**Background**

A hire company that covers live sport owns four-winch rope systems for stadiums. Each system needs a flying camera dolly: the unit that hangs where the four ropes meet, carries the broadcast camera and aims it. The dolly flies over players and spectators, often in rain. The company builds and maintains its equipment in a small machine shop. This is a premium product; reliability and picture steadiness come before price.

**Goals**

- Carry a camera and lens of up to 8 kg together.
- Pan without end, and tilt from 80° up to straight down, both at 300°/s.
- Keep the picture upright while the ropes tip their meeting point by up to 25° either way, at flying speeds up to 9 m/s and horizontal accelerations up to 4 m/s².
- Run for 8 hours on power carried on board, at an average draw of 170 W.
- Let one person change the power packs by hand, without tools.

**Constraints**

- Ten dollies a year.
- All-up mass of 30 kg with camera and lens.
- With the lens near level and the head parked, at most 1.75 m tall and 650 mm wide, without ropes.
- The ropes are given: 4 mm aramid, 12 kN breaking load, up to 1.2 kN working pull each. Two contain optical fibre, which must not be crushed or kinked. In flight they rise 10° to 50° from level and swing up to 30° either side of their mean bearing.
- The camera is a 12 V, 30 W box camera, 205 x 86 x 104 mm, with a B4 lens mount and two 1/4-20 UNC threads in its base. Its HD-SDI video leaves by the rope fibres.
- The camera, lens and aiming head must stay up if any one screw or lock fails.
- A stop command or a lost link must cut power to the drives.
- It must work in rain.

## Design

**What the flight asks of it**

The hard case is 4 m/s² sideways with an 8 kg payload. Anything hung below the ropes wants to swing out by atan(4/9.81) = 22°, and the picture must not follow. The other load is 1.2 kN on any rope, from a direction that keeps changing.

**Balance about the ropes**

The simple layout hangs everything under the rope joint. At 30 kg, with the centre of gravity 0.3 m down, the stabiliser would fight 30 x 4 x 0.3 = 36 N m in every manoeuvre. I put the rope joint inside a tall frame instead, with the batteries above it and the camera below. Two packs of 4.2 kg, centred 572 mm above the pivot, give 4.8 kg m; the cradle with a 4.25 kg camera, lens and shade, estimated at 6.3 kg together and 713 mm below, gives 4.5 kg m. With the other masses counted, the centre of gravity should lie about 7 mm under the pivot, still to be tested. The frame clamps to the gimbal at a row of dowel holes 10 mm apart, so this height can be reset and the frame does not hang by friction.

**Holding the ropes without hurting the fibre**

Each rope winds 2.2 turns round an 80 mm drum. With a wet friction of 0.1, e^(-0.1 x 13.9) = 0.25, so 300 N reaches the tail. There the yarns are potted in a ferrule, and no clamp squeezes the fibre.

The ring sits on a 6 mm link of 7075 aluminium. The rope runs 5 mm off the link's mid-plane, so the eye sees 1,200/60 + 6,000/60 = 120 MPa. The link hinges in a 42CrMo4 swivel with a 14 mm stem in lined bushes. A level rope pulls 25 mm above the middle of the upper bush: 30 N m, or 113 MPa. All four swivels stand in one milled 7075 junction.

**A gimbal that leaves the ropes room**

Two crossed axes let the junction tip while the frame stays plumb. A ring gimbal would stand in the way of low ropes at most bearings. Two crossed beams hung 44 mm under the axes obstruct them only in line with the long beam. The long beam rests on the short one, so no screw at the crossing carries the dolly.

I size the drives as if none of the payload were counterweighed:

- sideways acceleration: 8 x 4 x 0.713 = 23 N m
- camera 48 mm off the pan axis: 4 N m
- drag on the pod at 9 m/s: about 4 N m

That makes 31 N m. Axis A has a planetary gearmotor of 40 N m, axis B a strain wave actuator of 52 N m, 80 N m peak. The 20 mm pins are 42CrMo4; on the 13 mm left between two keyseats, 80 N m gives 185 MPa in shear. Each axis turns in two 6804 bearings, with an absolute encoder at the end away from the drive.

**Frame and fork in tube**

The frame measures 520 x 770 mm between centres, in 40 x 40 x 2 mm 6063-T6 tube. Welding would soften the T6 temper and pull the frame out of square. Mitred tubes screwed to milled corner keys avoid both, and the keys have a 22 mm way for cables. The fork uses the same tube and keys.

The pan shaft and the spigot of its housing need a 34 mm hole through the 40 mm bottom bar, which leaves little of two walls. The bearing housing above and a 5 mm plate below are therefore clamped across it, with sleeves inside the tube to stop it crushing.

**Endless pan, balanced tilt**

Endless pan needs a slip ring on the axis, and a solid-shaft gearmotor there would block it. I use a hollow shaft and put the motor beside it, on a 90:15 toothed belt. The motor's 0.75 N m becomes 4.3 N m after losses. The head, 13 kg with the full payload, taken at 0.2 m radius and ramped at 160°/s² needs 13 x 0.04 x 2.8 = 1.5 N m. In sideways acceleration the camera's offset adds up to 8 x 4 x 0.048 = 1.5 N m.

Sideways acceleration puts 13 x 4 x 0.42 = 22 N m on the two angular contact bearings. Over their 19 mm centres that is 1.2 kN each, and back-to-back mounting spreads them further. A lock nut holds the shaft, and a second threaded collar catches it if the nut fails.

The tilt axis passes through the cradle's centre of gravity. The camera slides 25 mm along its rail to restore balance after a lens change. An 8 kg payload a full 25 mm out needs 2 N m, against the actuator's 4.2 N m. The slide is captive under the rail's lips before its screws go in, and a screw under the lens backs up the bayonet.

**Ten a year**

- Large covers: ABS, vacuum-formed over one plug each. Injection tools would never pay, and hand laminating is slow. The walls need draft and rounded corners.
- Gimbal brackets, beams and the pan housing: milled or turned 6061-T6, with related seats cut in one set-up.
- Sheet-metal pieces and battery racks: laser-cut aluminium, folded where needed.
- Fork drum, guard, lugs and head box: nylon powder printing, which needs no tool.
- Rain covers round camera and lens: coated cloth on hook-and-loop tape, open below the camera so its vents breathe.

Drives, bearings, couplings, slip ring, encoders, batteries and optical converter are bought.

**Power and cables**

Two packs of 25.2 V and 29 Ah hold 1,462 Wh, which is 8.6 hours at 170 W. Two relays in series cut the drive rail on a stop command or a lost fibre link; camera and control stay alive.

The gimbal loom goes down inside one upright. Power, bus and video go down the other, through the slip ring and along a fork arm. The head's loom passes through the hollow tilt pin.

**Building and servicing it**

The junction takes axis A's pins and drive first, then the rope links; the crossed beams follow, with axis B's drive on them. The frame closes round the gimbal, with the pan unit on its bottom bar. Then come the pod, the fork, the cradle and the camera; slip ring and covers go on last. For a battery change, two thumb screws free the hood and two free the strap. The head comes off on four bolts once the slip ring is unplugged.

**Check against the brief**

- Payload 8 kg: the drives hold it, as worked out above; the cradle is still to be load-tested.
- Mass 30 kg: missed. I estimate 33.4 kg with a 4.25 kg camera, lens and shade, and about 37 kg with the full 8 kg. The batteries and stronger gimbal gears are the price of run time and margin. Question to the hire company: may it fly at 37 kg? One pack instead of two brings the dolly with the lighter camera to 33.4 - 4.2 = 29.2 kg (33 kg with the full 8 kg, still over), but halves the run time and drops the centre of gravity to (33.4 x 7 + 4.2 x 572)/29.2 = 90 mm under the pivot; whether the gimbal can be clamped low enough to make that good has to be worked out.
- Size: met, 580 mm wide and 1,560 mm tall with the lens 12° down. At the ends of tilt the height grows to about 1,730 mm.
- Pan and tilt: met; endless pan, 90° up to 100° down, 360°/s. Pan takes over 2 s to reach full speed, because a harder ramp twists the frame in its ropes.
- Upright picture: 30° either way on both axes, with torque in hand. Steadiness is to be tested.
- Eight hours: met on paper with new packs, at 8.6 hours. Once cold or age takes more than 7% of their capacity they fall short, so cells of higher capacity must be chosen; cold and aged packs are to be tested.
- Tool-free battery change: met; four thumb screws, and two 4.2 kg packs whose leads unplug by hand.
- Ropes: measured on the junction, each joint alone covers 5° to 60° of rise and 35° either side. The full combination is missed: a 30° swing brings a rope within 13° of the frame's plane, and while the junction tips it needs 20°. The dolly must be rigged for mean bearings 55° from that plane, as 55 - 30 = 25°. The swivels, seated 43° from it, must then turn 55 + 30 - 43 = 42°; whether the links still clear each other and axis A's drive has to be worked out. Until then the control desk must enforce the 20°. Whether 5° to 60° of rise is enough on a tipped junction is also still to be worked out. The 1.2 kN pull gives 120 MPa in the link's eye, where 7075-T6 yields near 500 MPa; fatigue at the edge of that hole has to be calculated, and a proof load is to be tested.
- Fibre: no clamp squeezes it, and the drum bends it to a 42 mm radius. Signal loss is to be tested.
- Camera: met; 12 V at up to 4 A for its 30 W, two base screws, and a coaxial way through the slip ring to the fibre converter.
- One failed fastening: met for the mounts of camera, lens and head. Each rope, though, hangs on one hinge screw and one swivel nut; if either fails, three ropes are left, and how far the dolly then drops is to be tested. A slack steel strop must tie each link to the junction, past both; its strength against the snatch has to be worked out. A single screw would drop the sensor mast or a corner cap if it failed, so each cap has two, and so has each end of the rod that carries the mast. Each lamp hangs on a single stud, with thread locker, and the lens shade on one clamp. Each of these needs a wire lanyard on a fastening of its own; where the bought lamps and shade can take one has to be worked out.
- Stop: provided for by the two relays, to be tested. No axis has a brake, so a stopped dolly relies on its balance. With 8 kg aboard, the centre of gravity lies (33.4 x 7 + 3.75 x 713)/37.15 = 78 mm under the pivot, so the gimbal must be clamped more than 70 mm lower, as its own mass moves down with it; its room there has to be checked on the model.
- Rain: to be tested. The pod sheds and drains water but is not sealed, so its bare boards must be coated.
- Ten a year: the processes suit it. Cost: not costed.

One more weak spot: axis B's round steel stops meet the flat flanks of the aluminium bearing posts on a short line. A hit at full torque puts 80/0.023/2 = 1.7 kN on each and will dent them, so each flank needs a hardened steel pad let into it.

The strops, the lanyards, the steel pads and the new rope bearings are not yet in the model below, and I will not release the dolly to fly over people without them. The mass waits for the hire company's answer.

design.py (build123d, millimetres) builds the pieces and their assembly, and ends with product, the parts list, where each made piece names the folder of its shop programs. Its other words: bodies: what moves as one, the first standing still; joins: how the copies of a body hold; joints: a tree, each at 0 in the pose drawn; stops: copies that meet at the end of a range; couples: gears, screws, belts and cables; cables: drawn only; order: each copy with the way it comes from, and how far; show: about six seconds of the product at work; stands: false if it is held, hung or bolted down; mounted: what a wall, door or bench holds; part_of: the larger machine; carries: the load of its use; yearly: how many are made in a year; spec: the ratings, loads, sizes and flows of such a product; drives: what moves each axis; tools: tool points with their payload; harnesses: wires and cables with their ends, holds and runs, cut to length. Part 1 of 4:

FILE: design.py
"""Flying dolly of a four-rope stadium camera: rope gimbal, tall frame, battery pod, pan unit, fork and camera cradle.

The four winches, their pulleys and the control desk are ground machines of their own; the dolly ends at its ropes.
"""
import math
from collections import defaultdict
from contextlib import contextmanager

from build123d import *


# ---- Pose
GIMBAL_Z = 837.5  # puts the wrapped lens shade's lowest corner at z = 0
LEAN, ROLL = 25, -9  # the ropes turn the junction about gimbals B and A
DIP = 12  # the lens looks down
ROPES = [(25, 42), (160, 24), (235, 10), (285, 9)]  # bearing and rise of each rope
ROPE_D, ROPE_SHOWN = 4, 1000
GIMBAL_RANGE, TILT_UP, TILT_DOWN = 30, 90, 100
SWIVEL_RANGE, RISE_RANGE = 35, (5, 60)  # of the ropes on the junction

# ---- Threads and fasteners
PITCH = {3: 0.5, 4: 0.7, 5: 0.8, 6: 1, 10: 1.5}
CLEAR = {3: 3.4, 4: 4.5, 5: 5.5, 6: 6.6}
CAP_HEAD = {3: 5.5, 4: 7, 5: 8.5, 6: 10}
HEX_KEY = {3: 2, 4: 2.5, 5: 3, 6: 4}
LOCK_NUT = {6: (10, 5.2, 7), 10: (16, 8.4, 11.4)}  # across flats, height of the hexagon, height in all
CLINCH = {4: (5.4, 7.9), 5: (6.4, 8.7)}  # shank, body
STANDOFF_D, STANDOFF_L = 4.2, 10
GROMMET_HOLE, GROMMET_BORE, GROMMET_OD, GROMMET_LIP = 25, 19, 30, 2
RIVET_NUT, RIVET_NUT_HEAD = 6, 6.9  # M4, sunk flush in a tube's wall
LEAD_IN, TIGHT = 0.5, 0.02  # chamfer at a seat's mouth; interference of a pressed ring or dowel
DOWEL_D, DOWEL_L = 4, 12

# ---- Tall frame and fork, of mitred square tube on corner keys
TUBE, TUBE_R = 40, 1
WALL = 2
HALF = TUBE / 2
FRAME_W, FRAME_H = 520, 770  # between tube centres
TOP_Z = GIMBAL_Z + 444
BOTTOM_Z = TOP_Z - FRAME_H
FORK_W, FORK_DROP, FORK_H = 450, 62, 325
FORK_Z = BOTTOM_Z - FORK_DROP
TILT_Z = FORK_Z - FORK_H
NIP = 30  # cut off each corner
CORNER_SCREWS, CORNER_CAP, CORNER_CAP_SCREWS = (22, 57), (44, TUBE, 4), (-11, 11)
INDEX_PITCH, INDEX_HOLES = 10, range(-22, 25)  # the row in each upright's outer face that sets the gimbal's height
PLUG = TUBE - 2 * WALL - 0.3  # keys and feet slide into the tube
KEY_LEG, KEY_WAY, KEY_WAY_DEPTH, KEY_WAY_R, KEY_FLARE = 66, 22, 31, 40, 3  # cable way through a corner key
SLEEVE_D = 10  # crush sleeves
DECK_BOLTS, PAN_BOLTS = (100, 24), (68, 24)  # along and across the tube
POD_PORT, PAN_PORT, LOOM_PORT = 138, 110, 170  # grommets, from the middle of a bar or above the gimbal
NAME_DROP, NAME_H, NAME_T, NAME_R, NAME_LIP = 164, 46, 2, 2, 38
NAME_RISE, NAME_CROSSING = 36, 390  # the band climbs from the left upright's front face to the right one's back
NAME_Y = HALF + NAME_R - TUBE_R  # the bend clears the tube's corner
NAME_SCREWS = {-1: ((-FRAME_W / 2, -HALF, -NAME_RISE / 2), (0, -1, 0)), 1: ((FRAME_W / 2 + HALF, 0, NAME_RISE / 2), (1, 0, 0))}

# ---- Covers: radius at the rim, height, draft, radius of the crown, radius of the knuckle
HOOD = (180, 280, 3.5, 380, 26)
BOWL = (160, 126, 3.5, 300, 30)
PAN_COVER = (170, 130, 5, 420, 32)
SHELL = 2
HOOD_RIM, BOWL_RIM, PAN_RIM = -2, 4, -32  # above the centre of their bar
HOOD_KNOB, BOWL_KNOB, PAN_KNOB = 16, 48, 32  # from the rim
POD_KNOBS, PAN_KNOBS = (90, 270), (-11, 169)  # bearings
KNOB_WASHER, KNOB_SEATED = (12, 5.3, 1), 0.8  # squeezed, it seals the hole and locks the knob
DRAIN_D = 5
BOWL_FLANGE, FIBRE_NOTCH = 353, (167, 27, 12)  # keeps spray out of the hood and leaves a 1 mm slit for air
NOTCH = TUBE + 1
LUG_SCREWS = (128, 140)
DRUM_D, DRUM_SCREWS = 220, (24, 170)
DRUM_DRAIN_D, DRUM_DRAINS = 8, ((200, 24), (70, 186))  # every pocket between the ribs has a drain, and none lies under the amplifier
DRUM_BOARD, DRUM_BOSS, DRUM_PORT = ((62, 0), (60, 80)), (8, 4), 66  # the tilt amplifier on its bosses, and the bridge's grommets for it

# ---- Pod; heights from the top of the deck
DECK_T, DECK_R, DECK_W = 3, 155, 210
CAGE_AT = (16, -9)  # the packs stand off the middle, and so weigh up actuator B and the pan motor
PACK = (75, 170, 200)
MAT_T = 5
PAD_T, PAD_SEATED = 8, 5.5  # foam, free and squeezed
STRIP, STRIP_Y, PACK_PLAY = (19, 184, 1), 50, 0.4
RACK_T, RACK_R = 2, 2
RACK_X, RACK_Y, RACK_H = PACK[0] + STRIP[2] + PACK_PLAY, PACK[1] / 2 + 0.5, MAT_T + PACK[2] + PAD_SEATED
RACK_FOOT, RACK_SHELF, RACK_SIDE, RACK_FLANGE_W, RACK_RELIEF = 26, 34, 18, 156, 10
RACK_SCREW_X, RACK_SCREW_Y = 93, 60
SWITCH_AT, SWITCH_D = (95, -30), 12
STRAP = (210, 30, 4)
BRACKET_T, BRACKET_SCREWS = 10, (124, 141)
BOARD, POWER_BOARD, BOARD_T, BOARD_EDGE = (80, 60), (80, 130), 1.6, 4
CONVERTER = (72, 64)
POWER_RACK = {"Power board": ((38, 105), POWER_BOARD), "Optical converter": ((-42, 112), CONVERTER)}
DRIVE_RACK = {"Stabiliser board": ((0, 158), BOARD), "Amplifier A": ((-38, 72), BOARD[::-1]), "Amplifier B": ((38, 72), BOARD[::-1])}

# ---- Gimbal; distances along an axis count from the face that carries its pin
JUNCTION, JUNCTION_R, JUNCTION_BORE = (80, 76, 28), 13, 32
CLAMP_W, CLAMP_H, CLAMP_BAND, CLAMP_T, CLAMP_SCREWS, CLAMP_SUNK = 66, 80, 16, 8, (51, 64), 3
CLAMP_PINS = [(0, side * 3 * INDEX_PITCH, 0) for side in (-1, 1)]  # stand in the upright's holes
A_FACE, B_FACE = JUNCTION[1] / 2, FRAME_W / 2 - HALF - CLAMP_T
BEAM_W, BEAM_H, BEAM_TOP, BEAM_A, BEAM_B, BEAM_LAP = 30, 28, -44, 260, 454, 12
LAP_SCREWS, NUT_POCKET = (18, 18), (76, 5)  # the swivels' nuts dip into the pocket
POST_W, POST_T, POST_R, POST_SEAT, POST_SCREWS, POST_BORE_DEPTH, POST_DOWEL = 24, 12, 22, 1, 14, 6.5, 5
BRACKET_FACE_T, BRACKET_SOLE, SOLE_SCREWS, SOLE_AT = 10, (36, 15), (16, 14), -13  # the drive bracket's sole lies under the coupling
POST_AT, COUPLING_AT, BRACKET_AT = 5, 18, 73
JAW_COUPLING_D, OLDHAM_D, BELLOWS_D, COUPLING_L, COUPLING_HUB = 55, 40, 40, 54, 18
SHAFT_PAST_HUB = 5  # closes the keyseats
PIN_D, PIN_L, PIN_FLANGE, PIN_FLANGE_T, PIN_PCD, PIN_SPIGOT = 20, COUPLING_AT + COUPLING_HUB + SHAFT_PAST_HUB, 44, 4, 33, 12
PIN_DOWEL, PIN_DOWEL_L, ENCODER_SHAFT = 5, 10, 8
GIMBAL_BEARING = (20, 23.8, 32, 7)  # 6804: bore, inner ring, outside, width
KEY, KEY_L, KEY_CHAMFER, KEY_SEAT, KEY_HUB = 6, COUPLING_HUB, 0.3, 3.5, 2.8  # DIN 6885 key for a 20 mm shaft; two in a hub bear 90 MPa at 52 N m
KEY_AT = (COUPLING_AT + KEY_L / 2, COUPLING_AT + COUPLING_L - KEY_L / 2)
ACTUATOR_FACE, GEARMOTOR_FACE, ENCODER_FACE = (60, 30, 48, 5), (44, 30, 44, 5), (40, 20, 30, 3)  # outside, pilot, screw circle, thread
GEARHEAD = 52  # across the flats of gimbal A's planetary gear
OVERRUN = 3  # degrees from the end of a range to its stop
BUFFER_D, BUFFER_H, BUFFER_X = 25, 12, 28  # stop gimbal A just beyond its range
STOP_SLEEVE, STOP_DOWN = (10, CLEAR[6], 8), 23  # likewise gimbal B, so far down the bearing post's leg
BEACON_D = 54

# ---- Rope links
SWIVELS = [(27, 25), (-27, 25), (-27, -25), (27, -25)]
BUSH = (14, 16, 12, 22)  # bore, outside, length, flange
SWIVEL_D, SWIVEL_H, SWIVEL_FLATS, SWIVEL_FLOOR, HINGE_H, HINGE_D = 24, 29, 20, 7, 19, 8
STEM_L, STEM_END, THRUST_WASHER = JUNCTION[2] + 2.2, 47, (BUSH[3], 10.2, 4)
HINGE_BUSH = 10
LINK_T, LINK_L, LINK_EYE = 6, 112, 10
RING_OD, RING_DRUM, RING_ID, RING_W, RING_FLANGE, RING_RECESS, RING_PCD, RING_SCREWS = 84, 80, 70, 17, 1.5, 1.5, 75.4, 8
WRAP_R, WRAP_TURNS, LEAD_OFF, WRAP_RISE = (RING_DRUM + ROPE_D) / 2, 2, 75, 9.5  # wet, the dead turns leave a quarter of the pull to the tail
TAIL_H = ROPE_D / 2 + WRAP_RISE
FERRULE, FERRULE_CUP, FERRULE_AT = (8, ROPE_D + 0.1, 14), (6.5, 10), 20.5
ANCHOR = [(-4, 7), (6, 28), (6, 32.5), (-11, 32.5), (-16, 24), (-16, 7)]  # in plan, with the tail along Y from where it leaves the ring
ANCHOR_H, ANCHOR_SEAT, ANCHOR_SLOT, ANCHOR_SCREWS, ANCHOR_LOCK = 18, 10, 5, [(-10.5, 12.5), (-10.5, 21.5)], 28.5
CORD_D, CORD_HOLE, CORD_EYE = 5, 6, (-9.5, 1)  # shock cords from a post on the junction hold the links up while the ropes are slack
CORD_POST, CORD_HEAD, CORD_HOLES, JUNCTION_ROOF = (14, 66), (22, 19), (72, 79), 7
LINK_BUFFER, LINK_BUFFER_AT = (40, 13.5, 32), 30  # elastomer spring, ISO 10069; it catches a link that is flung over

# ---- Pan unit; heights from the top of the bottom bar
PAN_BEARING, PAN_BEARING_AT = (25, 31, 42, 9), (2, 21)  # 7905 angular contact, back to back
PAN_STACK = PAN_BEARING_AT[1] + PAN_BEARING[3]
PAN_HOLE, PAN_SHOULDER = 34, 37
HOUSING_D, PAN_FLANGE, HOUSING_FLANGE_T, HOUSING_PCD = 58, 84, 10, 50
PAN_CAP_T, READER_SCREWS, TAB_Y, TAB_POST = 4, [(-10, -35), (10, -35)], 38, 30
CODE_RING_H, PAN_NUT_H, COLLAR_H, COLLAR_D, SLIP_PCD = 12, 7, 7, 44, 35
COLLAR_AT = PAN_STACK + CODE_RING_H + PAN_NUT_H
SHAFT_THREAD, SHAFT_TOP, SHAFT_BORE, SHAFT_FLANGE_T, SHAFT_PILOT = (25, 1.5), COLLAR_AT + COLLAR_H - 0.5, 18.5, 5, 24
DOWEL_Y = -26
PAN_PLATE_T, PAN_AMPLIFIER_Y = 5, -92
BELT_PITCH, BELT_W, BELT_TEETH, BELT_LAND, PULLEY_TEETH, PINION_TEETH, MOTOR_Y = 5, 9, 108, 0.57, 90, 15, 124.1  # HTD 540-5M
PULLEY_R, PINION_R = (teeth * BELT_PITCH / math.tau for teeth in (PULLEY_TEETH, PINION_TEETH))
PULLEY_T, PULLEY_BORE, GROOVE_W, GROOVE_DEPTH, TOOTH_R = 10, 32, 3.1, 2.2, 0.5
MOTOR_FACE, MOTOR_PLATE, MOTOR_PLATE_SCREWS = (60, 22, 44, 4), (84, 52, 6), (72, 32)
GUARD, GUARD_WALL = (84, 46, 15.3), 1.5
GUARD_SCREWS = [(side * MOTOR_PLATE_SCREWS[0] / 2, MOTOR_Y) for side in (-1, 1)]

# ---- Cradle; x backward from the lens mount
HUB_AT = (3, 11)  # the tilt axis passes through the cradle's centre of gravity
FOOT_T, FOOT_TOP, FOOT_COLLAR, FOOT_PLUG, FOOT_BORE = 9, 46, 6, 36, 20
FISH, FISH_SCREWS, FISH_TOP, FOOT_SCREW = (30, 66, 2), [(-9, 7), (9, 7), (0, 30)], 53, 22  # across, and above the arm's end
TILT_SQUARE, TILT_PILOT, TILT_SCREWS, HUB_BORE, HUB_PCD = 60, 46, 49, 20, 30
TILT_BEARING = (20, 23.8, 32, 7)  # 6804
TILT_BUFFER, TILT_STOP_AT, TILT_EAR = (16, 8, 12), 30, 15  # the drive cheek's edges meet two buffered pins, so far along them
FOOT_Y, CHEEK_GAP, CHEEK_T, CHEEK_NECK, CHEEK_FLARE = FORK_W / 2 - HALF, 5, 6, 18, 14
CRADLE_Y = FOOT_Y - CHEEK_GAP - CHEEK_T
BACK_X = 120  # rear faces of both cross bars
UPPER_BAR, UPPER_Z, LOWER_BAR, LOWER_Z, BAR_PITCH = (10, 24), 108, (30, 12), -61, 24
UPPER_X, LOWER_X = BACK_X - UPPER_BAR[0] / 2, BACK_X - LOWER_BAR[0] / 2
UPPER_ENDS, LOWER_ENDS = [(0, -7), (0, 7)], [(-10, 0), (10, 0)]
HANGER_Y, HANGER_W, HANGER_SCREWS, HANGER_Z = 108, 20, 10, LOWER_Z + LOWER_BAR[1] / 2
LENS_Y, LENS_Z = 48, 8  # to one side, against the weight of the tilt actuator
LENS_FOOT = (110, 45)  # the tapped support boss on the lens's fixed barrel: ahead of the mount, under the axis
CAMERA, CAMERA_X = (205, 86, 104), 10
RAIL, RAIL_WALL, RAIL_MOUTH, RAIL_X, RAIL_SCREWS = (50, 25), 3, 37, (-5, 200), (18, 28)
SLIDE_T, SLIDE_TONGUE, SLIDE_PLAY, SLIDE_X, SLIDE_SCREWS, SLIDE_TRAVEL = 8, 6.5, 0.4, (25, 180), (45, 165), (-5, 20)
CAMERA_SCREWS, CAMERA_SEAT, TRIPOD_L, TRIPOD_SOCKET = (75, 135), 3, 9.5, 5.5  # ISO 1222: the screws stand 4.5 proud
SLIDE_NOSE, NOSE_WINDOWS = (-118, 30), (-72, -18)  # reaches under the lens: its end and its width
RAIL_Z, BAR_WINDOW = LOWER_Z - LOWER_BAR[1] / 2 - RAIL_WALL, (38, 12.4, 3.5)  # the lower bar passes through the rail, on its floor
CAMERA_Z = RAIL_Z + RAIL[1] + SLIDE_T
BULKHEAD_T, BULKHEAD_SCREWS, BULKHEAD_PLATE, BULKHEAD_AT = 2, (-144, -48), (168, 140), (-100, 3)
BOX, BOX_AT, BOX_R, BOX_SCREWS = (92, 96, 36), (-70, 22), 14, (78, 56)  # in the bag
HEAD_SOCKETS = {"bus": (32, 11), "sensor": (-34, 14), "camera": (-34, -14)}  # on the back of the head board
SOCKET_D, SOCKET_L, SOCKET_POSTS, SOCKET_POST_HOLE = 8, 9, 12.5, 3  # M8 connectors, IEC 61076-2-104
GASKET_T, GASKET_SEATED, GASKET_W, BOX_BOSS, BOX_NOSE = 2, 1.4, 5, 14, 8  # foam, free and squeezed
ARM_SEALS, SEAL_HOLE, SEAL_OD = {"motor": (119, 4), "encoders": (141, 6)}, 16, 21  # above the tilt axis, and a bore a little under the cable
TALLY_D, TALLY_L, TALLY_AT, TALLY_LEG, TALLY_T = 26, 62, (20, 21), 20, 2  # outward of the fish plate's middle, and behind it
ROD_D, ROD_Y, ROD_SLOT, ROD_TENON = 15, 24, (10, 3.3), (9.8, 3)  # 15 mm camera rod; a tenon at each end clocks the horizon sensor
MAST_T, MAST_X, SENSOR_AT, SENSOR_SCREWS = 10, -75, (-40, 30), 20
ROD_SCREWS = (-4, 4)  # two at each end of the rod, along its tenon: one holds if the other fails
ROD_L = BACK_X - UPPER_BAR[0] - MAST_X - MAST_T + 2 * ROD_TENON[1]

# ---- Shade and cloth covers; a section is x, its near and far side, its bottom and top, and the radii below and above; cloth lies outside it
CLOTH, TAPE = 0.5, (60, 10, 3)  # coated nylon, on hook-and-loop tape
COLLAR, SHADE_WALL, SHADE_CLAMP = 14, 3, (104, 95, 14)
SHADE = [(-258, -36, 132, -56, 86, 34, 18), (-228, -25, 121, -52, 74, 40, 30), (-192, -5, 101, -45, 61, 51, 51)]
LENS_SLEEVE = [(-258, -37, 133, -57, 89, 35, 21), (-228, -31, 128, -56, 80, 38, 32), (-196, -20, 111, -51, 67, 48, 42),
               (-166, -28, 100, -43, 60, 48, 38), (-142, -34, 99, -42, 58, 45, 30), (-122, -34, 99, -42, 58, 45, 30)]
JACKET = [(-130, -39, 101, -60, 61, 5, 31), (-95, -37, 98, -60, 57, 5, 29), (-60, -38, 97, -60, 59, 5, 31), (-25, -34, 98, -60, 65, 5, 25),
          (15, -25, 96, -60, 72, 5, 15), (60, -12, 96, -60, 71, 5, 13), (100, -3, 95, -60, 70, 5, 9)]
JACKET_HEM = -20  # open below, so that the camera's vents breathe
BAG = [(30, 108, 118, 32, 1, 3), (50, 108, 120, 46, 0, -5), (68, 88, 100, 40, -3, -12), (80, 46, 56, 21, -7, -16)]  # depth, width, height, radius, sag, twist
DRAPE = [(0.25, 1.04), (0.55, 0.88), (0.84, 0.56), (0.99, 0.1), (1.01, -0.4), (1.02, -1)]  # the rain cover's fall, in shares of its reach and of DRAPE_H
DRAPE_REACH = [(-190, 10), (-160, 20), (-128, 58), (-92, 90), (-60, 97), (-30, 110), (-5, 108), (20, 117), (45, 110), (70, 117), (96, 110), (124, 80), (150, 52), (180, 26)]
DRAPE_H, DRAPE_EAVE, DRAPE_SKEW = 90, 20, 15  # its hems rise toward the far side, and pass over the camera's plugs
ROOF_PANEL, FLAP_PANEL = (-146, -62, 102), (-62, 166, -26)  # along the hems from and to, and the hem's height

X, Y, Z = Vector(1, 0, 0), Vector(0, 1, 0), Vector(0, 0, 1)
ON = (Align.CENTER, Align.CENTER, Align.MIN)
UNDER = (Align.CENTER, Align.CENTER, Align.MAX)
SIDES = (-1, 1)


# ======== Features that many pieces share
def grid(wide, high, z=0, centre=(0, 0)):
    return [(centre[0] + i * wide / 2, centre[1] + j * high / 2, z) for i in SIDES for j in SIDES]


def circle_of(count, diameter, z=0, start=45):
    turns = [math.radians(start + 360 * k / count) for k in range(count)]
    return [(diameter / 2 * math.cos(t), diameter / 2 * math.sin(t), z) for t in turns]


def board_holes(centre, size, z=0):
    return grid(size[0] - 2 * BOARD_EDGE, size[1] - 2 * BOARD_EDGE, z, centre)


def facing(point, way):
    return Plane(origin=point, z_dir=way).location


def frame(point, x_dir, z_dir):
    return Plane(origin=point, x_dir=x_dir, z_dir=z_dir).location


def pegs(points, d, length, way=Z, mode=Mode.ADD):
    with Locations(*[facing(p, way) for p in points]):
        Cylinder(d / 2, length, align=ON, mode=mode)


def holes(points, d, depth, way=-Z):
    pegs(points, d, depth, way, Mode.SUBTRACT)


def tapped(points, size, depth, way=-Z):
    """Blind threads, drilled three pitches deeper."""
    holes(points, size, depth, way)
    holes(points, size - PITCH[size], depth + 3 * PITCH[size], way)


def sunk(points, mouth, d, way=-Z):
    """A 90 degree countersink or lead-in."""
    with Locations(*[facing(p, way) for p in points]):
        Cone(mouth / 2, d / 2, (mouth - d) / 2, align=ON, mode=Mode.SUBTRACT)


def seats(points, d, depth, way=-Z):
    holes(points, d, depth, way)
    sunk(points, d + 2 * LEAD_IN, d, way)


def turned(profile, mode=Mode.ADD):
    """Revolves (diameter, z) corners about Z."""
    with BuildSketch(Plane.XZ) as section:
        Polygon(*[(d / 2, z) for d, z in profile], align=None)
    revolve(section.sketch, Axis.Z, mode=mode)


def inside_corners(sketch):
    """The corners of an outline in which a cutter leaves its radius."""
    face = sketch.face()
    return [v for v in face.vertices() if sum(face.is_inside(Vector(v) + Vector(p)) for p in circle_of(24, 0.4, start=7)) > 13]


def dome(shape, inset=0, below=0):
    """A drafted wall, a knuckle and a spherical crown, standing on its rim."""
    rim, height, draft, crown, knuckle = shape
    slope, lean = math.tan(math.radians(draft)), math.cos(math.radians(draft))
    foot, centre = rim - knuckle / lean, height - crown
    p = (foot * slope + centre) * lean**2
    z = p + math.sqrt(p**2 - (foot**2 + centre**2 - (crown - knuckle) ** 2) * lean**2)
    r = foot - slope * z
    blend = math.degrees(math.atan2(z - centre, r))
    with BuildPart() as body:
        with BuildSketch(Plane.XZ):
            with BuildLine():
                shoulder = CenterArc((r, z), knuckle - inset, draft, blend - draft)
                top = CenterArc((0, centre), crown - inset, blend, 90 - blend)
                Polyline(top @ 1, (0, -below), (rim - inset / lean + below * slope, -below), shoulder @ 0)
            make_face()
        revolve(axis=Axis.Z)
    return body.part


def wall_radius(shape, height, inset=0):
    draft = math.radians(shape[2])
    return shape[0] - height * math.tan(draft) - inset / math.cos(draft)


def knob_seat(shape, height, bearing):
    """A point on the outside of a cover's wall, and the way that it faces."""
    point = Vector(wall_radius(shape, height), 0, height)
    return point.rotate(Axis.Z, bearing), X.rotate(Axis.Y, -shape[2]).rotate(Axis.Z, bearing)


# ======== Covers
def flanged_dome(shape, inset=0, below=0):
    with BuildPart() as body:
        add(dome(shape, inset))
        with BuildSketch(Plane.XY.offset(SHELL - inset)):
            Circle(BOWL_FLANGE / 2 + 3 * inset)
        extrude(amount=inset - SHELL - below, taper=-shape[2] if below else 0)
        fillet(body.faces().filter_by(Plane.XY).sort_by(Axis.Z)[-1].inner_wires()[0].edges(), SHELL + inset)
    return body.part


def cover(shape, notch, knob, bearings, form=dome):
    with BuildPart() as shell:
        add(form(shape))
        add(form(shape, SHELL, 1), mode=Mode.SUBTRACT)
        Box(3 * shape[0], NOTCH, 2 * notch, mode=Mode.SUBTRACT)  # straddles its bar
        for bearing in bearings:
            point, out = knob_seat(shape, knob, bearing)
            holes([point + out], CLEAR[5], SHELL + 2, -out)
    return shell.part


def make_hood():
    return cover(HOOD, HALF - HOOD_RIM, HOOD_KNOB, POD_KNOBS)


def make_bowl():
    with BuildPart() as shell:
        add(cover(BOWL, HALF + BOWL_RIM, BOWL_KNOB, POD_KNOBS, flanged_dome))
        x, y, d = FIBRE_NOTCH
        with BuildSketch():
            with Locations((x - d / 2, y + d / 2)):
                RectangleRounded(TUBE, TUBE, d / 2, align=(Align.MIN, Align.MAX))
        extrude(amount=3 * SHELL, mode=Mode.SUBTRACT)
        holes([(0, 0, BOWL[1] + 1)], DRAIN_D, SHELL + 2)
    return shell.part


def make_pan_cover():
    return cover(PAN_COVER, HALF - PAN_RIM, PAN_KNOB, PAN_KNOBS)


def make_fork_drum():
    """Closes the pan pulley from below; z = 0 is the underside of the fork bridge."""
    with BuildPart() as drum:
        pegs([(0, 0, -SHELL)], DRUM_D, TUBE + SHELL)
        fillet(drum.edges().sort_by(Axis.Z)[0], SHELL)
        holes([(0, 0, 0)], DRUM_D - 2 * SHELL, 2 * TUBE, Z)
        with PolarLocations(0, 3, 0, 180):
            Box(DRUM_D - SHELL, SHELL, 8, align=ON)  # ribs
        Box(NOTCH, 2 * DRUM_D, 2 * TUBE, align=ON, mode=Mode.SUBTRACT)
        holes(grid(*DRUM_SCREWS), CLEAR[4], SHELL)
        holes(grid(*PAN_BOLTS[::-1]), 11, SHELL)  # clear the bolt heads
        for pattern in DRUM_DRAINS:
            holes(grid(*pattern), DRUM_DRAIN_D, SHELL)
        with Locations(DRUM_BOARD[0]):
            Box(DRUM_BOARD[1][0] + 4, DRUM_BOARD[1][1] + 4, TUBE, align=ON, mode=Mode.SUBTRACT)
        pegs(board_holes(*DRUM_BOARD), *DRUM_BOSS)
        holes(board_holes(*DRUM_BOARD, DRUM_BOSS[1]), 4, DRUM_BOSS[1] + 0.8)
    return drum.part


def pillow(x, near, far, bottom, top, below, above, inset=0):
    """A section across the lens's axis."""
    with BuildSketch(Plane.YZ.offset(x)) as section:
        with Locations(((near + far) / 2, (bottom + top) / 2)):
            Rectangle(far - near - 2 * inset, top - bottom - 2 * inset)
        fillet(section.vertices().group_by(Axis.Y)[0], below - inset)
        fillet(section.vertices().group_by(Axis.Y)[-1], above - inset)
    return section.sketch


def bolster(sections, inset, ahead, behind):
    """A loft that runs on straight at its ends."""
    faces = [pillow(*section, inset) for section in sections]
    with BuildPart() as body:
        loft(faces)
        for face, way, length in ((faces[0], -X, ahead), (faces[-1], X, behind)):
            if length:
                extrude(face, amount=length, dir=way)
    return body.part


def sleeve_form(cloth=0, beyond=0):
    return bolster(LENS_SLEEVE, -cloth, COLLAR + beyond, beyond)


def cloth_over(form):
    """Hems and seam allowances are left off"""
    with BuildPart() as cloth:
        add(form(CLOTH))
        add(form(beyond=COLLAR), mode=Mode.SUBTRACT)
    return cloth.part


def make_lens_sleeve():
    """Wraps the shade and the front of the lens."""
    return cloth_over(sleeve_form)


def jacket_form(cloth=0, beyond=0):
    return bolster(JACKET, -cloth, beyond, CAMERA_X + CAMERA[0] - JACKET[-1][0] + beyond)


def make_camera_jacket():
    """Laps over the sleeve, and hangs down both sides of lens and camera."""
    with BuildPart() as jacket:
        add(cloth_over(jacket_form))
        split(bisect_by=Plane.XY.offset(JACKET_HEM))
    return jacket.part


def bag_form(cloth=0, beyond=0):
    with BuildSketch(Plane.XY.offset(COLLAR)) as mouth:
        RectangleRounded(*[size + 2 * (TAPE[2] + cloth) for size in BOX[:2]], BOX_R + TAPE[2] + cloth)
    sections = [mouth.sketch]
    for depth, wide, high, radius, sag, twist in BAG:
        crown = cloth * (depth / BAG[-1][0]) ** 3
        side = math.sqrt(cloth**2 - crown**2)
        with BuildSketch(Plane.XY.offset(depth + crown)) as section:
            with Locations((0, sag)):
                RectangleRounded(wide + 2 * side, high + 2 * side, radius + side, rotation=twist)
        sections.append(section.sketch)
    with BuildPart() as body:
        loft(sections)
        extrude(mouth.sketch, amount=COLLAR - 1 + beyond, dir=-Z)
    return body.part


def make_head_bag():
    """Pulled over the head box."""
    return cloth_over(bag_form)


def drape_form(cloth=0, beyond=0):
    """Lies on the upper bar and falls behind bag and camera; the hems run along Y."""
    top = UPPER_Z + UPPER_BAR[1] / 2 + TAPE[2]
    front = BACK_X - DRAPE_EAVE - beyond
    with BuildPart() as body:
        for y, reach in DRAPE_REACH:
            with BuildSketch(Plane(Rot(-DRAPE_SKEW, 0, 0) * Plane.XZ.offset(-y).location)):
                with BuildLine():
                    fall = Spline((BACK_X, top + cloth), *[(BACK_X + x * (reach + cloth), top - DRAPE_H + z * (DRAPE_H + cloth)) for x, z in DRAPE])
                    Polyline(fall @ 1, (front, (fall @ 1).Y), (front, top + cloth), fall @ 0)
                make_face()
        loft()
    return body.part


def drape_panel(start, end, hem):
    with BuildPart() as panel:
        add(drape_form(CLOTH))
        with Locations((0, start, hem)):
            Box(3 * BACK_X, end - start, 3 * DRAPE_H, align=Align.MIN, mode=Mode.INTERSECT)
        add(drape_form(beyond=COLLAR), mode=Mode.SUBTRACT)
    return panel.part


def make_rain_cover():
    """The long panel of the silver cover, behind the camera."""
    return drape_panel(*FLAP_PANEL)


def make_rain_cover_wing():
    """The short panel, over the bag."""
    return drape_panel(*ROOF_PANEL)


def box_rim():
    with BuildSketch() as rim:
        RectangleRounded(*BOX[:2], BOX_R)
        RectangleRounded(BOX[0] - 2 * GASKET_W, BOX[1] - 2 * GASKET_W, BOX_R - GASKET_W, mode=Mode.SUBTRACT)
        with Locations(*grid(*BOX_SCREWS)):
            Circle(BOX_BOSS / 2)
        RectangleRounded(*BOX[:2], BOX_R, mode=Mode.INTERSECT)
        fillet(inside_corners(rim), 2)
    return rim.sketch


def make_head_box():
    """Goes over the head board on the bulkhead"""
    wide, high, deep = BOX
    with BuildPart() as room:
        with BuildSketch():
            RectangleRounded(wide - 2 * SHELL, high - 2 * SHELL, BOX_R - SHELL)
        extrude(amount=deep - SHELL)
        fillet(room.edges().group_by(Axis.Z)[-1], BOX_R - 2 * SHELL)
    with BuildPart() as box:
        with BuildSketch(Plane.XY.offset(GASKET_SEATED)):
            RectangleRounded(wide, high, BOX_R)
        extrude(amount=deep - GASKET_SEATED)
        fillet(box.edges().group_by(Axis.Z)[-1], BOX_R - SHELL)
        add(room.part, mode=Mode.SUBTRACT)
        extrude(Pos(0, 0, GASKET_SEATED) * box_rim(), amount=10, dir=Z)
        pegs(grid(*BOX_SCREWS), BOX_NOSE, GASKET_SEATED)  # stand on the bulkhead, and set the gasket's squeeze
        holes(grid(*BOX_SCREWS), 5, 9, Z)
    return box.part


def make_box_gasket():
    with BuildPart() as gasket:
        extrude(box_rim(), amount=GASKET_T, dir=Z)
        holes(grid(*BOX_SCREWS), BOX_NOSE, GASKET_T, Z)
    return gasket.part


# ======== Tubes: along X, with the outside of the frame toward +Y
def tube_end(span):
    """Corners of a mitred end with its tip cut off."""
    tip = HALF - NIP / 2
    return [(span / 2 - HALF, -HALF), (span / 2 + tip, tip), (span / 2 + HALF - NIP, HALF)]


def mitred_tube(span, square_at=None):
    end = tube_end(span)
    start = [(-x, y) for x, y in end[::-1]] if square_at is None else [(square_at, HALF), (square_at, -HALF)]
    with BuildPart() as tube:
        with BuildSketch(Plane.YZ):
            RectangleRounded(TUBE, TUBE, TUBE_R)
            Rectangle(TUBE - 2 * WALL, TUBE - 2 * WALL, mode=Mode.SUBTRACT)
        extrude(amount=span, both=True)
        with BuildSketch():
            Polygon(*end, *start, align=None)
        extrude(amount=TUBE, both=True, mode=Mode.INTERSECT)
        mitres = SIDES if square_at is None else (1,)
        holes([(side * (span / 2 - x), 0, HALF) for side in mitres for x in CORNER_SCREWS], CLEAR[5], TUBE)
    return tube.part


def sleeve_holes(pattern, side):
    """The sleeves drop in through the wall on that side and stand on the other."""
    points = [(x, side * HALF, z) for x, z, _ in grid(*pattern)]
    holes(points, CLEAR[5], TUBE, Y * -side)
    holes(points, SLEEVE_D + 0.2, WALL, Y * -side)


def rivet_nut_holes(points, way):
    holes(points, RIVET_NUT, WALL, way)
    sunk(points, RIVET_NUT_HEAD, RIVET_NUT, way)


def upright():
    with BuildPart() as tube:
        add(mitred_tube(FRAME_H))
        holes([(GIMBAL_Z + k * INDEX_PITCH - BOTTOM_Z - FRAME_H / 2, HALF, 0) for k in INDEX_HOLES], DOWEL_D + 0.1, WALL, -Y)
    return tube.part


def make_right_upright():
    with BuildPart() as tube:
        add(upright())
        rivet_nut_holes([(FRAME_H / 2 - NAME_DROP + NAME_RISE / 2, HALF, 0)], -Y)
    return tube.part


def make_left_upright():
    with BuildPart() as tube:
        add(upright())
        rivet_nut_holes([(FRAME_H / 2 - NAME_DROP - NAME_RISE / 2, 0, HALF)], -Z)
        holes([(GIMBAL_Z + LOOM_PORT - BOTTOM_Z - FRAME_H / 2, 0, -HALF)], GROMMET_HOLE, WALL, Z)
    return tube.part


def make_top_bar():
    with BuildPart() as tube:
        add(mitred_tube(FRAME_W))
        sleeve_holes(DECK_BOLTS, 1)
        holes([(side * POD_PORT, HALF, 0) for side in SIDES], GROMMET_HOLE, WALL, -Y)
    return tube.part


def make_bottom_bar():
    with BuildPart() as tube:
        add(mitred_tube(FRAME_W))
        sleeve_holes(PAN_BOLTS, -1)
        holes([(0, HALF, 0)], PAN_HOLE, TUBE, -Y)
        holes([(-PAN_PORT, -HALF, 0)], GROMMET_HOLE, WALL, Y)
        for side in SIDES:
            rivet_nut_holes([(-side * x, 0, side * HALF) for x in LUG_SCREWS], Z * -side)
    return tube.part


def make_fork_bridge():
    with BuildPart() as tube:
        add(mitred_tube(FORK_W))
        sleeve_holes(PAN_BOLTS, 1)
        holes([(0, HALF, 0)], SHAFT_PILOT, WALL, -Y)
        holes([(DOWEL_Y, HALF, 0)], DOWEL_D + 0.1, WALL, -Y)
        rivet_nut_holes([(x, -HALF, z) for z, x, _ in grid(*DRUM_SCREWS)], Y)
        holes([(side * DRUM_PORT, 0, HALF) for side in SIDES], GROMMET_HOLE, WALL)
    return tube.part


def make_fork_arm():
    foot = FOOT_TOP - FORK_H / 2
    with BuildPart() as tube:
        add(mitred_tube(FORK_H, foot))
        holes([(foot + x, y, HALF) for y, x in FISH_SCREWS], CLEAR[4], TUBE)
        holes([(foot + FOOT_SCREW, HALF, 0)], CLEAR[4], TUBE, -Y)
        for side in SIDES:
            rivet_nut_holes([(foot + FISH_TOP, 0, side * HALF)], Z * -side)
    return tube.part


def make_drive_arm():
    """The tilt actuator's cables leave its rear face."""
    with BuildPart() as tube:
        add(make_fork_arm())
        holes([(height - FORK_H / 2, 0, HALF) for height, _ in ARM_SEALS.values()], SEAL_HOLE, WALL)
    return tube.part


def tally_shelf(root):
    """The lamp bracket's level part in plan, from root behind the fish plate."""
    with BuildSketch() as shelf:
        with Locations((FISH[0] / 2, root)):
            Rectangle(FISH[0] / 2 + TALLY_AT[0] + 9, TALLY_AT[1] + 9 - root, align=(Align.MAX, Align.MIN))
        fillet(shelf.vertices().group_by(Axis.Y)[-1], 8)
        with Locations((-FISH[0] / 2, TALLY_AT[1] - 9)):
            Rectangle(TUBE, TUBE, align=Align.MAX, mode=Mode.SUBTRACT)
        with Locations((-TALLY_AT[0], TALLY_AT[1])):
            Circle(CLEAR[6] / 2, mode=Mode.SUBTRACT)
    return shelf.sketch


def make_lamp_bracket():
    """An angle under the two lower screws of a fish plate; y = 0 is the arm's end."""
    with BuildPart() as bracket:
        with BuildSketch(Plane.YZ):
            for inset, mode in ((0, Mode.ADD), (TALLY_T, Mode.SUBTRACT)):
                with Locations((inset - FOOT_COLLAR, inset)):
                    RectangleRounded(TUBE, TUBE, 2 * TALLY_T - inset, align=Align.MIN, mode=mode)
            with Locations((-FOOT_COLLAR, 0)):
                Rectangle(TALLY_LEG, 2 * TALLY_T, align=Align.MIN, mode=Mode.INTERSECT)
        extrude(amount=FISH[0] / 2, both=True)
        extrude(Plane.XZ.offset(FOOT_COLLAR) * tally_shelf(2 * TALLY_T), amount=TALLY_T, dir=Y)
        holes(FISH_SCREWS[:2], CLEAR[4], TALLY_T, Z)
    return bracket.part


def make_fish_plate():
    """Over the joint of arm and foot; y = 0 is the arm's end."""
    wide, long, thick = FISH
    with BuildPart() as plate:
        with BuildSketch():
            with Locations((0, long / 2 - FOOT_COLLAR)):
                RectangleRounded(wide, long, 2)
        extrude(amount=thick)
        holes([*FISH_SCREWS, (0, FISH_TOP)], CLEAR[4], thick, Z)
    return plate.part


def make_corner_key():
    """Plugs two tubes; its legs run along -X and -Y, and the cables pass between its cheeks."""
    h, nip = PLUG / 2, TUBE - NIP
    with BuildPart() as key:
        with BuildSketch() as plan:
            Polygon((-KEY_LEG, -h), (-h, -h), (-h, -KEY_LEG), (h, -KEY_LEG), (h, nip - h), (nip - h, h), (-KEY_LEG, h), align=None)
            chamfer([v for v in plan.vertices() if min(v.X, v.Y) < 1 - KEY_LEG], 1)
            with Locations((-h - 4, -h - 4)):
                Circle(7, mode=Mode.SUBTRACT)  # clears the tubes' inner corner
        extrude(amount=h, both=True)
        with BuildSketch():
            with Locations((KEY_WAY_DEPTH - h, KEY_WAY_DEPTH - h)):
                RectangleRounded(3 * KEY_LEG, 3 * KEY_LEG, KEY_WAY_R, align=Align.MAX)
        extrude(amount=KEY_WAY / 2, both=True, mode=Mode.SUBTRACT)
        for along, across in ((X, Y), (Y, X)):  # flared mouths lead the cables in
            with BuildSketch(Plane(along * -KEY_LEG, across, along)):
                with Locations((KEY_WAY_DEPTH - h + KEY_FLARE, 0)):
                    RectangleRounded(2 * PLUG, KEY_WAY + 2 * KEY_FLARE, KEY_FLARE + 1, align=(Align.MAX, Align.CENTER))
            extrude(amount=KEY_FLARE + 0.5, taper=45, mode=Mode.SUBTRACT)
        holes([p for s in CORNER_SCREWS for p in ((-s, 0, h), (0, -s, h))], 5, PLUG)
    return key.part


NIP_FACE = frame((HALF - NIP / 2, HALF - NIP / 2, 0), (1, -1, 0), (1, 1, 0))


def make_top_key():
    with BuildPart() as key:
        add(make_corner_key())
        holes([(NIP_FACE * Pos(x, 0, 0)).position for x in CORNER_CAP_SCREWS], 5, 8, -X - Y)
    return key.part


def make_corner_cap():
    """Keeps the rain out of a top corner's joints."""
    with BuildPart() as cap:
        with BuildSketch():
            RectangleRounded(*CORNER_CAP[:2], 4)
        extrude(amount=CORNER_CAP[2])
        fillet(cap.edges().group_by(Axis.Z)[-1], 1.5)
        holes([(x, 0, 0) for x in CORNER_CAP_SCREWS], CLEAR[5], CORNER_CAP[2], Z)
    return cap.part


NAME_END = FRAME_W / 2 + HALF
NAME_PLAN = [(-NAME_END, -HALF - NAME_T / 2), (-NAME_CROSSING / 2, -HALF - NAME_T / 2), (NAME_CROSSING / 2, NAME_Y + NAME_T / 2),
             (NAME_END + NAME_T / 2, NAME_Y + NAME_T / 2), (NAME_END + NAME_T / 2, NAME_Y - NAME_LIP)]
NAME_LINE = [(-NAME_END, -NAME_RISE / 2), (TUBE - NAME_END, -NAME_RISE / 2), (NAME_END - TUBE, NAME_RISE / 2), (NAME_END + NAME_T, NAME_RISE / 2)]


def make_name_board():
    """The band across the uprights; its lip hooks round the right one."""
    with BuildPart() as band:
        with BuildSketch():
            with BuildLine():
                FilletPolyline(*NAME_PLAN, radius=NAME_R + NAME_T / 2)
            trace(line_width=NAME_T)
        extrude(amount=NAME_H, both=True)
        with BuildSketch(Plane.XZ):
            Polygon(*[(x, z - side * NAME_H / 2) for side in (1, -1) for x, z in NAME_LINE[::side]], align=None)
        extrude(amount=TUBE, both=True, mode=Mode.INTERSECT)
        for point, out in NAME_SCREWS.values():
            holes([point], CLEAR[4], NAME_T, out)
    return band.part


# ======== Pod
def make_pod_deck():
    with BuildPart() as deck:
        with BuildSketch() as plan:
            Circle(DECK_R)
            with Locations(CAGE_AT):
                Rectangle(DECK_W, 3 * DECK_R, mode=Mode.INTERSECT)
            fillet(plan.vertices(), 10)
            with Locations(*grid(PACK[0] + 1, 100, 0, CAGE_AT)):
                Circle(22, mode=Mode.SUBTRACT)
        extrude(amount=-DECK_T)
        holes(grid(*DECK_BOLTS), CLINCH[5][0], DECK_T)
        holes(grid(2 * RACK_SCREW_X, 2 * RACK_SCREW_Y, 0, CAGE_AT), CLINCH[4][0], DECK_T)
        holes([(0, side * y, 0) for side in SIDES for y in BRACKET_SCREWS], CLEAR[4], DECK_T)
    return deck.part


def make_pod_bracket():
    """Hangs under the deck and takes one knob of the hood and one of the bowl; x is the radius, y counts from the top bar's centre."""
    hood_y, bowl_y, arm = HOOD_RIM + HOOD_KNOB, BOWL_RIM - BOWL_KNOB, HALF - 13
    hood = [(wall_radius(HOOD, y - HOOD_RIM, SHELL + 0.1), y) for y in (arm, HALF)]
    bowl = [(wall_radius(BOWL, BOWL_RIM - y, SHELL + 0.1), y) for y in (bowl_y - 8, bowl_y + 8)]
    with BuildPart() as bracket:
        with BuildSketch() as side:
            Polygon((118, HALF), (118, arm), (135, arm), (135, bowl_y - 8), *bowl, (146, bowl_y + 8), (146, arm), *hood, align=None)
            fillet(inside_corners(side), 4.5)
        extrude(amount=BRACKET_T / 2, both=True)
        tapped([(x, HALF, 0) for x in BRACKET_SCREWS], 4, 8.5, -Y)
        tapped([(wall_radius(HOOD, HOOD_KNOB), hood_y, 0)], 5, 14, -X.rotate(Axis.Z, HOOD[2]))
        tapped([(wall_radius(BOWL, BOWL_KNOB), bowl_y, 0)], 5, 14, -X.rotate(Axis.Z, -BOWL[2]))
    return bracket.part


def rack(boards):
    """One wall of the battery cage, with the boards on its outside"""
    outer = RACK_X + RACK_T
    with BuildPart() as wall:
        with BuildSketch(Plane.XZ):  # foot and shelf
            with Locations((RACK_X, 0)):
                RectangleRounded(100, RACK_H, RACK_R + RACK_T, align=Align.MIN)
            with Locations((outer, RACK_T)):
                RectangleRounded(100, RACK_H - 2 * RACK_T, RACK_R, align=Align.MIN, mode=Mode.SUBTRACT)
            with Locations((RACK_X + RACK_FOOT, -RACK_H / 2), (RACK_X + RACK_SHELF, RACK_H / 2)):
                Rectangle(100, RACK_H, align=Align.MIN, mode=Mode.SUBTRACT)
        extrude(amount=RACK_FLANGE_W / 2, both=True)
        with BuildSketch(Plane.XY.offset(RACK_RELIEF)):  # sides, turned in round the packs
            with Locations((outer, 0)):
                RectangleRounded(100, 2 * (RACK_Y + RACK_T), RACK_R + RACK_T, align=(Align.MAX, Align.CENTER))
            with Locations((RACK_X, 0)):
                RectangleRounded(100, 2 * RACK_Y, RACK_R, align=(Align.MAX, Align.CENTER), mode=Mode.SUBTRACT)
            with Locations((outer - RACK_SIDE, 0)):
                Rectangle(100, 3 * RACK_Y, align=(Align.MAX, Align.CENTER), mode=Mode.SUBTRACT)
        extrude(amount=RACK_H - 2 * RACK_RELIEF)
        holes([(outer, y, z) for board in boards.values() for y, z, _ in board_holes(*board)], STANDOFF_D, RACK_T, -X)
        holes([(RACK_SCREW_X, side * RACK_SCREW_Y, RACK_T) for side in SIDES], CLEAR[4], RACK_T)
        holes([(RACK_SCREW_X, 0, RACK_H)], CLINCH[5][0], RACK_T)
    return wall.part


def make_drive_rack():
    return rack(DRIVE_RACK)


def make_power_rack():
    with BuildPart() as wall:
        add(rack(POWER_RACK))
        holes([(*SWITCH_AT, RACK_H)], SWITCH_D + 0.3, RACK_T)
    return wall.part


def make_battery_strap():
    with BuildPart() as strap:
        with BuildSketch():
            RectangleRounded(*STRAP[:2], 8)
        extrude(amount=STRAP[2])
        holes([(side * RACK_SCREW_X, 0, 0) for side in SIDES], CLEAR[6], STRAP[2], Z)
    return strap.part


def make_strap_pad():
    with BuildPart() as pad:
        with BuildSketch():
            RectangleRounded(2 * PACK[0] - 20, STRAP[1] - 4, 4)
        extrude(amount=PAD_T)
    return pad.part


def make_battery_mat():
    with BuildPart() as mat:
        with BuildSketch():
            with Locations(CAGE_AT):
                RectangleRounded(2 * PACK[0], PACK[1], 8)
            with Locations(*grid(PACK[0] + 1, 100, 0, CAGE_AT)):
                Circle(22, mode=Mode.SUBTRACT)
        extrude(amount=MAT_T)
        holes(grid(*DECK_BOLTS), 12, MAT_T, Z)
    return mat.part


def bare_board(size):
    with BuildPart() as board:
        Box(*size, BOARD_T, align=ON)
        holes(board_holes((0, 0), size), 3.2, BOARD_T, Z)
    return board.part


def make_power_board():
    return bare_board(POWER_BOARD)


def make_stabiliser_board():
    return bare_board(BOARD)


def make_servo_amplifier():
    return bare_board(BOARD)


def make_head_board():
    with BuildPart() as board:
        add(bare_board(BOARD))
        holes([(x, y + side * SOCKET_POSTS / 2) for x, y in HEAD_SOCKETS.values() for side in SIDES], SOCKET_POST_HOLE, BOARD_T, Z)
    return board.part


# ======== Rope junction and links
PIN_DOWELS = [(side * PIN_PCD / 2, 0, 0) for side in SIDES]  # carry the gimbal's torque
PIN_SCREWS = [(x, y) for x, y, _ in circle_of(6, PIN_PCD, start=30) if abs(x) > 1]


def make_junction():
    long, wide, high = JUNCTION
    with BuildPart() as block:
        with BuildSketch():
            RectangleRounded(long, wide, JUNCTION_R)
        extrude(amount=high / 2, both=True)
        holes([(0, 0, high / 2 - JUNCTION_ROOF)], JUNCTION_BORE, high)
        holes([(0, 0, high / 2)], CLEAR[6], JUNCTION_ROOF)
        seats([(x, y, high / 2) for x, y in SWIVELS], BUSH[1], high)
        sunk([(x, y, -high / 2) for x, y in SWIVELS], BUSH[1] + 2 * LEAD_IN, BUSH[1], Z)
        for side in SIDES:
            seats([(0, side * A_FACE, 0)], PIN_SPIGOT, A_FACE, Y * -side)
            dowels, deep = [(x, side * A_FACE, 0) for x, _, _ in PIN_DOWELS], PIN_DOWEL_L - PIN_FLANGE_T + 0.5
            holes(dowels, PIN_DOWEL - TIGHT, deep, Y * -side)
            holes(dowels, PIN_DOWEL - 0.2, deep + 1.5, Y * -side)
            tapped([(x, side * A_FACE, z) for x, z in PIN_SCREWS], 4, 8, Y * -side)
    return block.part


CORD_POST_L = CORD_POST[1] + CORD_HEAD[1]
CORD_STEM = [(CORD_POST[0] - 2, 0), (CORD_POST[0], 1), CORD_POST, (CORD_HEAD[0] - 2, CORD_POST[1]), (CORD_HEAD[0], CORD_POST[1] + 1)]
CORD_CROWN = [(CORD_HEAD[0], CORD_POST_L - 2), (CORD_HEAD[0] - 4, CORD_POST_L)]
CORD_WAYS = [X.rotate(Axis.Z, 45 + 90 * k) for k in range(4)]


def make_cord_post():
    with BuildPart() as post:
        turned([(0, 0), *CORD_STEM, *CORD_CROWN, (0, CORD_POST_L)])
        tapped([(0, 0, 0)], 6, 14, Z)
        for way, z in zip(CORD_WAYS, CORD_HOLES):
            holes([way * CORD_HEAD[0] + Z * z], CORD_HOLE, 2 * CORD_HEAD[0], -way)
    return post.part


SWIVEL_STEM = [(8, -STEM_END), (10, 1 - STEM_END), (10, -STEM_L), (BUSH[0] - 1, -STEM_L), (BUSH[0] - 0.06, LEAD_IN - STEM_L), (BUSH[0] - 0.06, 0), (SWIVEL_D, 0)]
SWIVEL_HEAD = [(SWIVEL_D, SWIVEL_H - 3), (SWIVEL_D - 6, SWIVEL_H)]
SWIVEL_SLOT, SWIVEL_RELIEF = LINK_T + 0.4, (7.8, 2)

def make_swivel():
    with BuildPart() as swivel:
        turned([(0, -STEM_END), *SWIVEL_STEM, *SWIVEL_HEAD, (0, SWIVEL_H)])
        root, wide = SWIVEL_RELIEF
        turned([(root, -STEM_L - wide), (11, -STEM_L - wide), (11, -STEM_L), (root, -STEM_L)], Mode.SUBTRACT)
        with Locations((0, 0, SWIVEL_FLOOR)):
            Box(2 * SWIVEL_D, SWIVEL_SLOT, SWIVEL_H, align=ON, mode=Mode.SUBTRACT)
            with GridLocations(0, SWIVEL_FLATS + 10, 1, 2):
                Box(2 * SWIVEL_D, 10, SWIVEL_H, align=ON, mode=Mode.SUBTRACT)
        holes([(0, SWIVEL_D / 2, HINGE_H)], HINGE_D, SWIVEL_D, -Y)
    return swivel.part


def make_thrust_washer():
    """Clamped against the stem's shoulder; carries the rope's lift to the lower bush"""
    return bushing(*THRUST_WASHER)


TAIL = Pos(LINK_L, WRAP_R, LINK_T / 2) * Rot(0, 0, 90 - LEAD_OFF) * Pos(-WRAP_R, 0, 0)
RING_HOLES = circle_of(RING_SCREWS, RING_PCD, start=180 / RING_SCREWS)


def make_rope_link():
    """The rope arrives along -X, in line with the hinge, and meets the ring on its tangent."""
    centre = Vector(LINK_L, WRAP_R, LINK_T / 2)
    with BuildPart() as link:
        with BuildSketch() as side:
            with Locations(Pos(0, 0, -LINK_T / 2) * TAIL):  # the anchor's seat, tucked against the ring so that the four links clear each other
                Polygon((6, -10), (20, ANCHOR[2][1]), *ANCHOR[3:5], (ANCHOR[4][0], CORD_EYE[1] - 5), align=None)
            fillet(side.vertices().sort_by(Axis.X)[:3], 2)
            SlotCenterPoint((LINK_L / 2, 0), (0, 0), 2 * LINK_EYE)
            with Locations((LINK_L, WRAP_R)):
                Circle(RING_OD / 2)
            fillet(inside_corners(side), 4.5)
            with Locations((LINK_L, WRAP_R)):
                Circle(RING_ID / 2, mode=Mode.SUBTRACT)
            with Locations((45, 0)):
                SlotOverall(56, 9, mode=Mode.SUBTRACT)
        extrude(amount=LINK_T / 2, both=True)
        holes([centre], RING_DRUM + 0.1, RING_RECESS)
        holes([centre + p for p in RING_HOLES], CLEAR[3], LINK_T)
        holes([(TAIL * Pos(p)).position for p in ANCHOR_SCREWS], 4, LINK_T)
        holes([(TAIL * Pos(CORD_EYE)).position], CORD_HOLE, LINK_T)
        seats([(0, 0, LINK_T / 2)], HINGE_BUSH, LINK_T)
    return link.part


RING_OUTSIDE = [(RING_DRUM - 1, 0), (RING_DRUM, LEAD_IN), (RING_DRUM, RING_W - RING_FLANGE), (RING_OD, RING_W - RING_FLANGE), (RING_OD, RING_W)]


def make_rope_ring():
    with BuildPart() as ring:
        turned([(RING_ID, 0), *RING_OUTSIDE, (RING_ID, RING_W)])
        tapped(RING_HOLES, 3, 7, Z)
    return ring.part


def make_rope_anchor():
    """The tail is laid in from the side and its ferrule drawn into the seat; nothing squeezes the rope or its fibre."""
    with BuildPart() as anchor:
        with BuildSketch() as plan:
            Polygon(*ANCHOR, align=None)
            fillet(plan.vertices(), 2)
        extrude(amount=ANCHOR_H)
        with Locations((-ANCHOR_SLOT / 2, 0, TAIL_H)):
            Box(RING_W, RING_OD, ANCHOR_SLOT, align=(Align.MIN, Align.MIN, Align.CENTER), mode=Mode.SUBTRACT)
        holes([(0, FERRULE_AT, TAIL_H)], FERRULE[0] + 0.2, FERRULE[2], Y)
        holes(ANCHOR_SCREWS, CLEAR[4], ANCHOR_H, Z)
        holes([(x, y, ANCHOR_SEAT) for x, y in ANCHOR_SCREWS], CAP_HEAD[4] + 0.5, ANCHOR_H, Z)
        holes([(0, ANCHOR_LOCK, TAIL_H)], 4, RING_W, -X)
    return anchor.part


def make_rope_ferrule():
    # The rope's yarns are splayed and potted in the cup, round the fibre's unbroken tube
    with BuildPart() as ferrule:
        add(bushing(*FERRULE))
        holes([(0, 0, FERRULE[2])], *FERRULE_CUP)
    return ferrule.part


# ======== Gimbal cross
PIN_PILOT = [(PIN_SPIGOT - 1, -3), (PIN_SPIGOT - 0.04, LEAD_IN - 3), (PIN_SPIGOT - 0.04, 0), (PIN_FLANGE, 0)]
PIN_SHAFT = [(PIN_FLANGE, PIN_FLANGE_T), (PIN_D + 3, PIN_FLANGE_T), (PIN_D + 3, POST_AT), (PIN_D - 0.01, POST_AT),
             (PIN_D - 0.01, PIN_L - LEAD_IN), (PIN_D - 1, PIN_L)]  # the inner ring slides on, and comes off with its post


def keyseats(z):
    """Closed seats for two square-ended keys, which bear on the hub's whole length."""
    for side in SIDES:
        with BuildSketch(Plane.XZ.offset(side * (PIN_D / 2 - KEY_SEAT))) as seat:
            with Locations((0, z)):
                SlotCenterToCenter(KEY_L + 0.4, KEY, rotation=90)
        extrude(seat.sketch, amount=side * KEY, mode=Mode.SUBTRACT)


def make_gimbal_pin():
    with BuildPart() as pin:
        turned([(0, -3), *PIN_PILOT, *PIN_SHAFT, (0, PIN_L)])
        holes(PIN_SCREWS, CLEAR[4], PIN_FLANGE_T, Z)
        sunk([(x, y, PIN_FLANGE_T) for x, y in PIN_SCREWS], 9, CLEAR[4])
        holes(PIN_DOWELS, PIN_DOWEL + 0.05, PIN_FLANGE_T, Z)
        keyseats(KEY_AT[0])
    return pin.part


POST_FOOT = BEAM_TOP - POST_SEAT
ACTUATOR_HOLES, GEARMOTOR_HOLES, ENCODER_HOLES = circle_of(8, ACTUATOR_FACE[2], start=22.5), circle_of(4, GEARMOTOR_FACE[2]), circle_of(4, ENCODER_FACE[2])


def head_on_leg(radius, wide, thick, square=False):
    """The leg stands in a seat of its beam; the axis is Z."""
    with BuildPart() as plate:
        with BuildSketch() as face:
            if square:
                flank = [(wide / 2, -radius - 7), (radius, -radius), (radius, radius - 3), (radius - 3, radius)]
                Polygon(*flank, *[(-x, y) for x, y in flank[::-1]], align=None)
            else:
                Circle(radius)
            Rectangle(wide, -POST_FOOT, align=(Align.CENTER, Align.MAX))
            fillet(inside_corners(face), 7)
        extrude(amount=thick)
    return plate.part


def post(radius):
    with BuildPart() as plate:
        add(head_on_leg(radius, POST_W, POST_T))
        tapped([(side * POST_SCREWS / 2, POST_FOOT, POST_T / 2) for side in SIDES], 5, 16, Y)
        seats([(0, POST_FOOT, POST_T / 2)], DOWEL_D + 0.02, POST_DOWEL + 2, Y)
        holes([(0, POST_FOOT, POST_T / 2)], DOWEL_D - 0.2, POST_DOWEL + 3.5, Y)
    return plate.part


def make_bearing_post():
    with BuildPart() as plate:
        add(post(POST_R))
        seats([(0, 0, 0)], GIMBAL_BEARING[2] - TIGHT, GIMBAL_BEARING[3], Z)
        holes([(0, 0, 0)], GIMBAL_BEARING[2] - 4, POST_T, Z)
    return plate.part


def unit_face(thick, pilot, screws, size):
    seats([(0, 0, thick)], pilot, thick)
    holes(screws, CLEAR[size], thick, Z)
    holes(screws, CAP_HEAD[size] + 0.5, size, Z)


def drive_bracket(face, screws, square):
    """Its sole, on four M6, stays shut up to 120 N m."""
    outside, pilot, _, size = face
    long, high = BRACKET_SOLE
    with BuildPart() as bracket:
        add(head_on_leg(outside / 2, BEAM_W, BRACKET_FACE_T, square))
        with Locations((0, POST_FOOT, BRACKET_FACE_T)):
            Box(BEAM_W, high, long, align=(Align.CENTER, Align.MIN, Align.MAX))
        unit_face(BRACKET_FACE_T, pilot, screws, size)
        holes([(x, POST_FOOT, z) for x, z, _ in grid(*SOLE_SCREWS, 0, (0, SOLE_AT))], 6, high, Y)
        seats([(0, POST_FOOT, SOLE_AT)], DOWEL_D + 0.02, high, Y)
    return bracket.part


def make_drive_bracket():
    return drive_bracket(ACTUATOR_FACE, ACTUATOR_HOLES, False)


def make_gearmotor_bracket():
    return drive_bracket(GEARMOTOR_FACE, GEARMOTOR_HOLES, True)


def make_encoder_bracket():
    outside, pilot, _, size = ENCODER_FACE
    with BuildPart() as bracket:
        add(post(outside / 2))
        unit_face(POST_T, pilot, ENCODER_HOLES, size)
    return bracket.part


def stations(face, way):
    """Along a beam: the dowels of its three posts, then the dowel and the middle of the drive bracket's sole."""
    bearing, encoder, sole, middle = (face + way * along for along in (POST_AT + POST_T / 2, BRACKET_AT + POST_T / 2, BRACKET_AT + SOLE_AT, BRACKET_AT + BRACKET_FACE_T - BRACKET_SOLE[0] / 2))
    return [-bearing, bearing, encoder], -sole, -middle


A_STATIONS, B_STATIONS = stations(A_FACE, 1), stations(B_FACE, -1)


def beam_screws(posts, sole, z=0):
    return {5: [(x, side * POST_SCREWS / 2, z) for x in posts for side in SIDES], 6: grid(*SOLE_SCREWS[::-1], z, (sole, 0))}
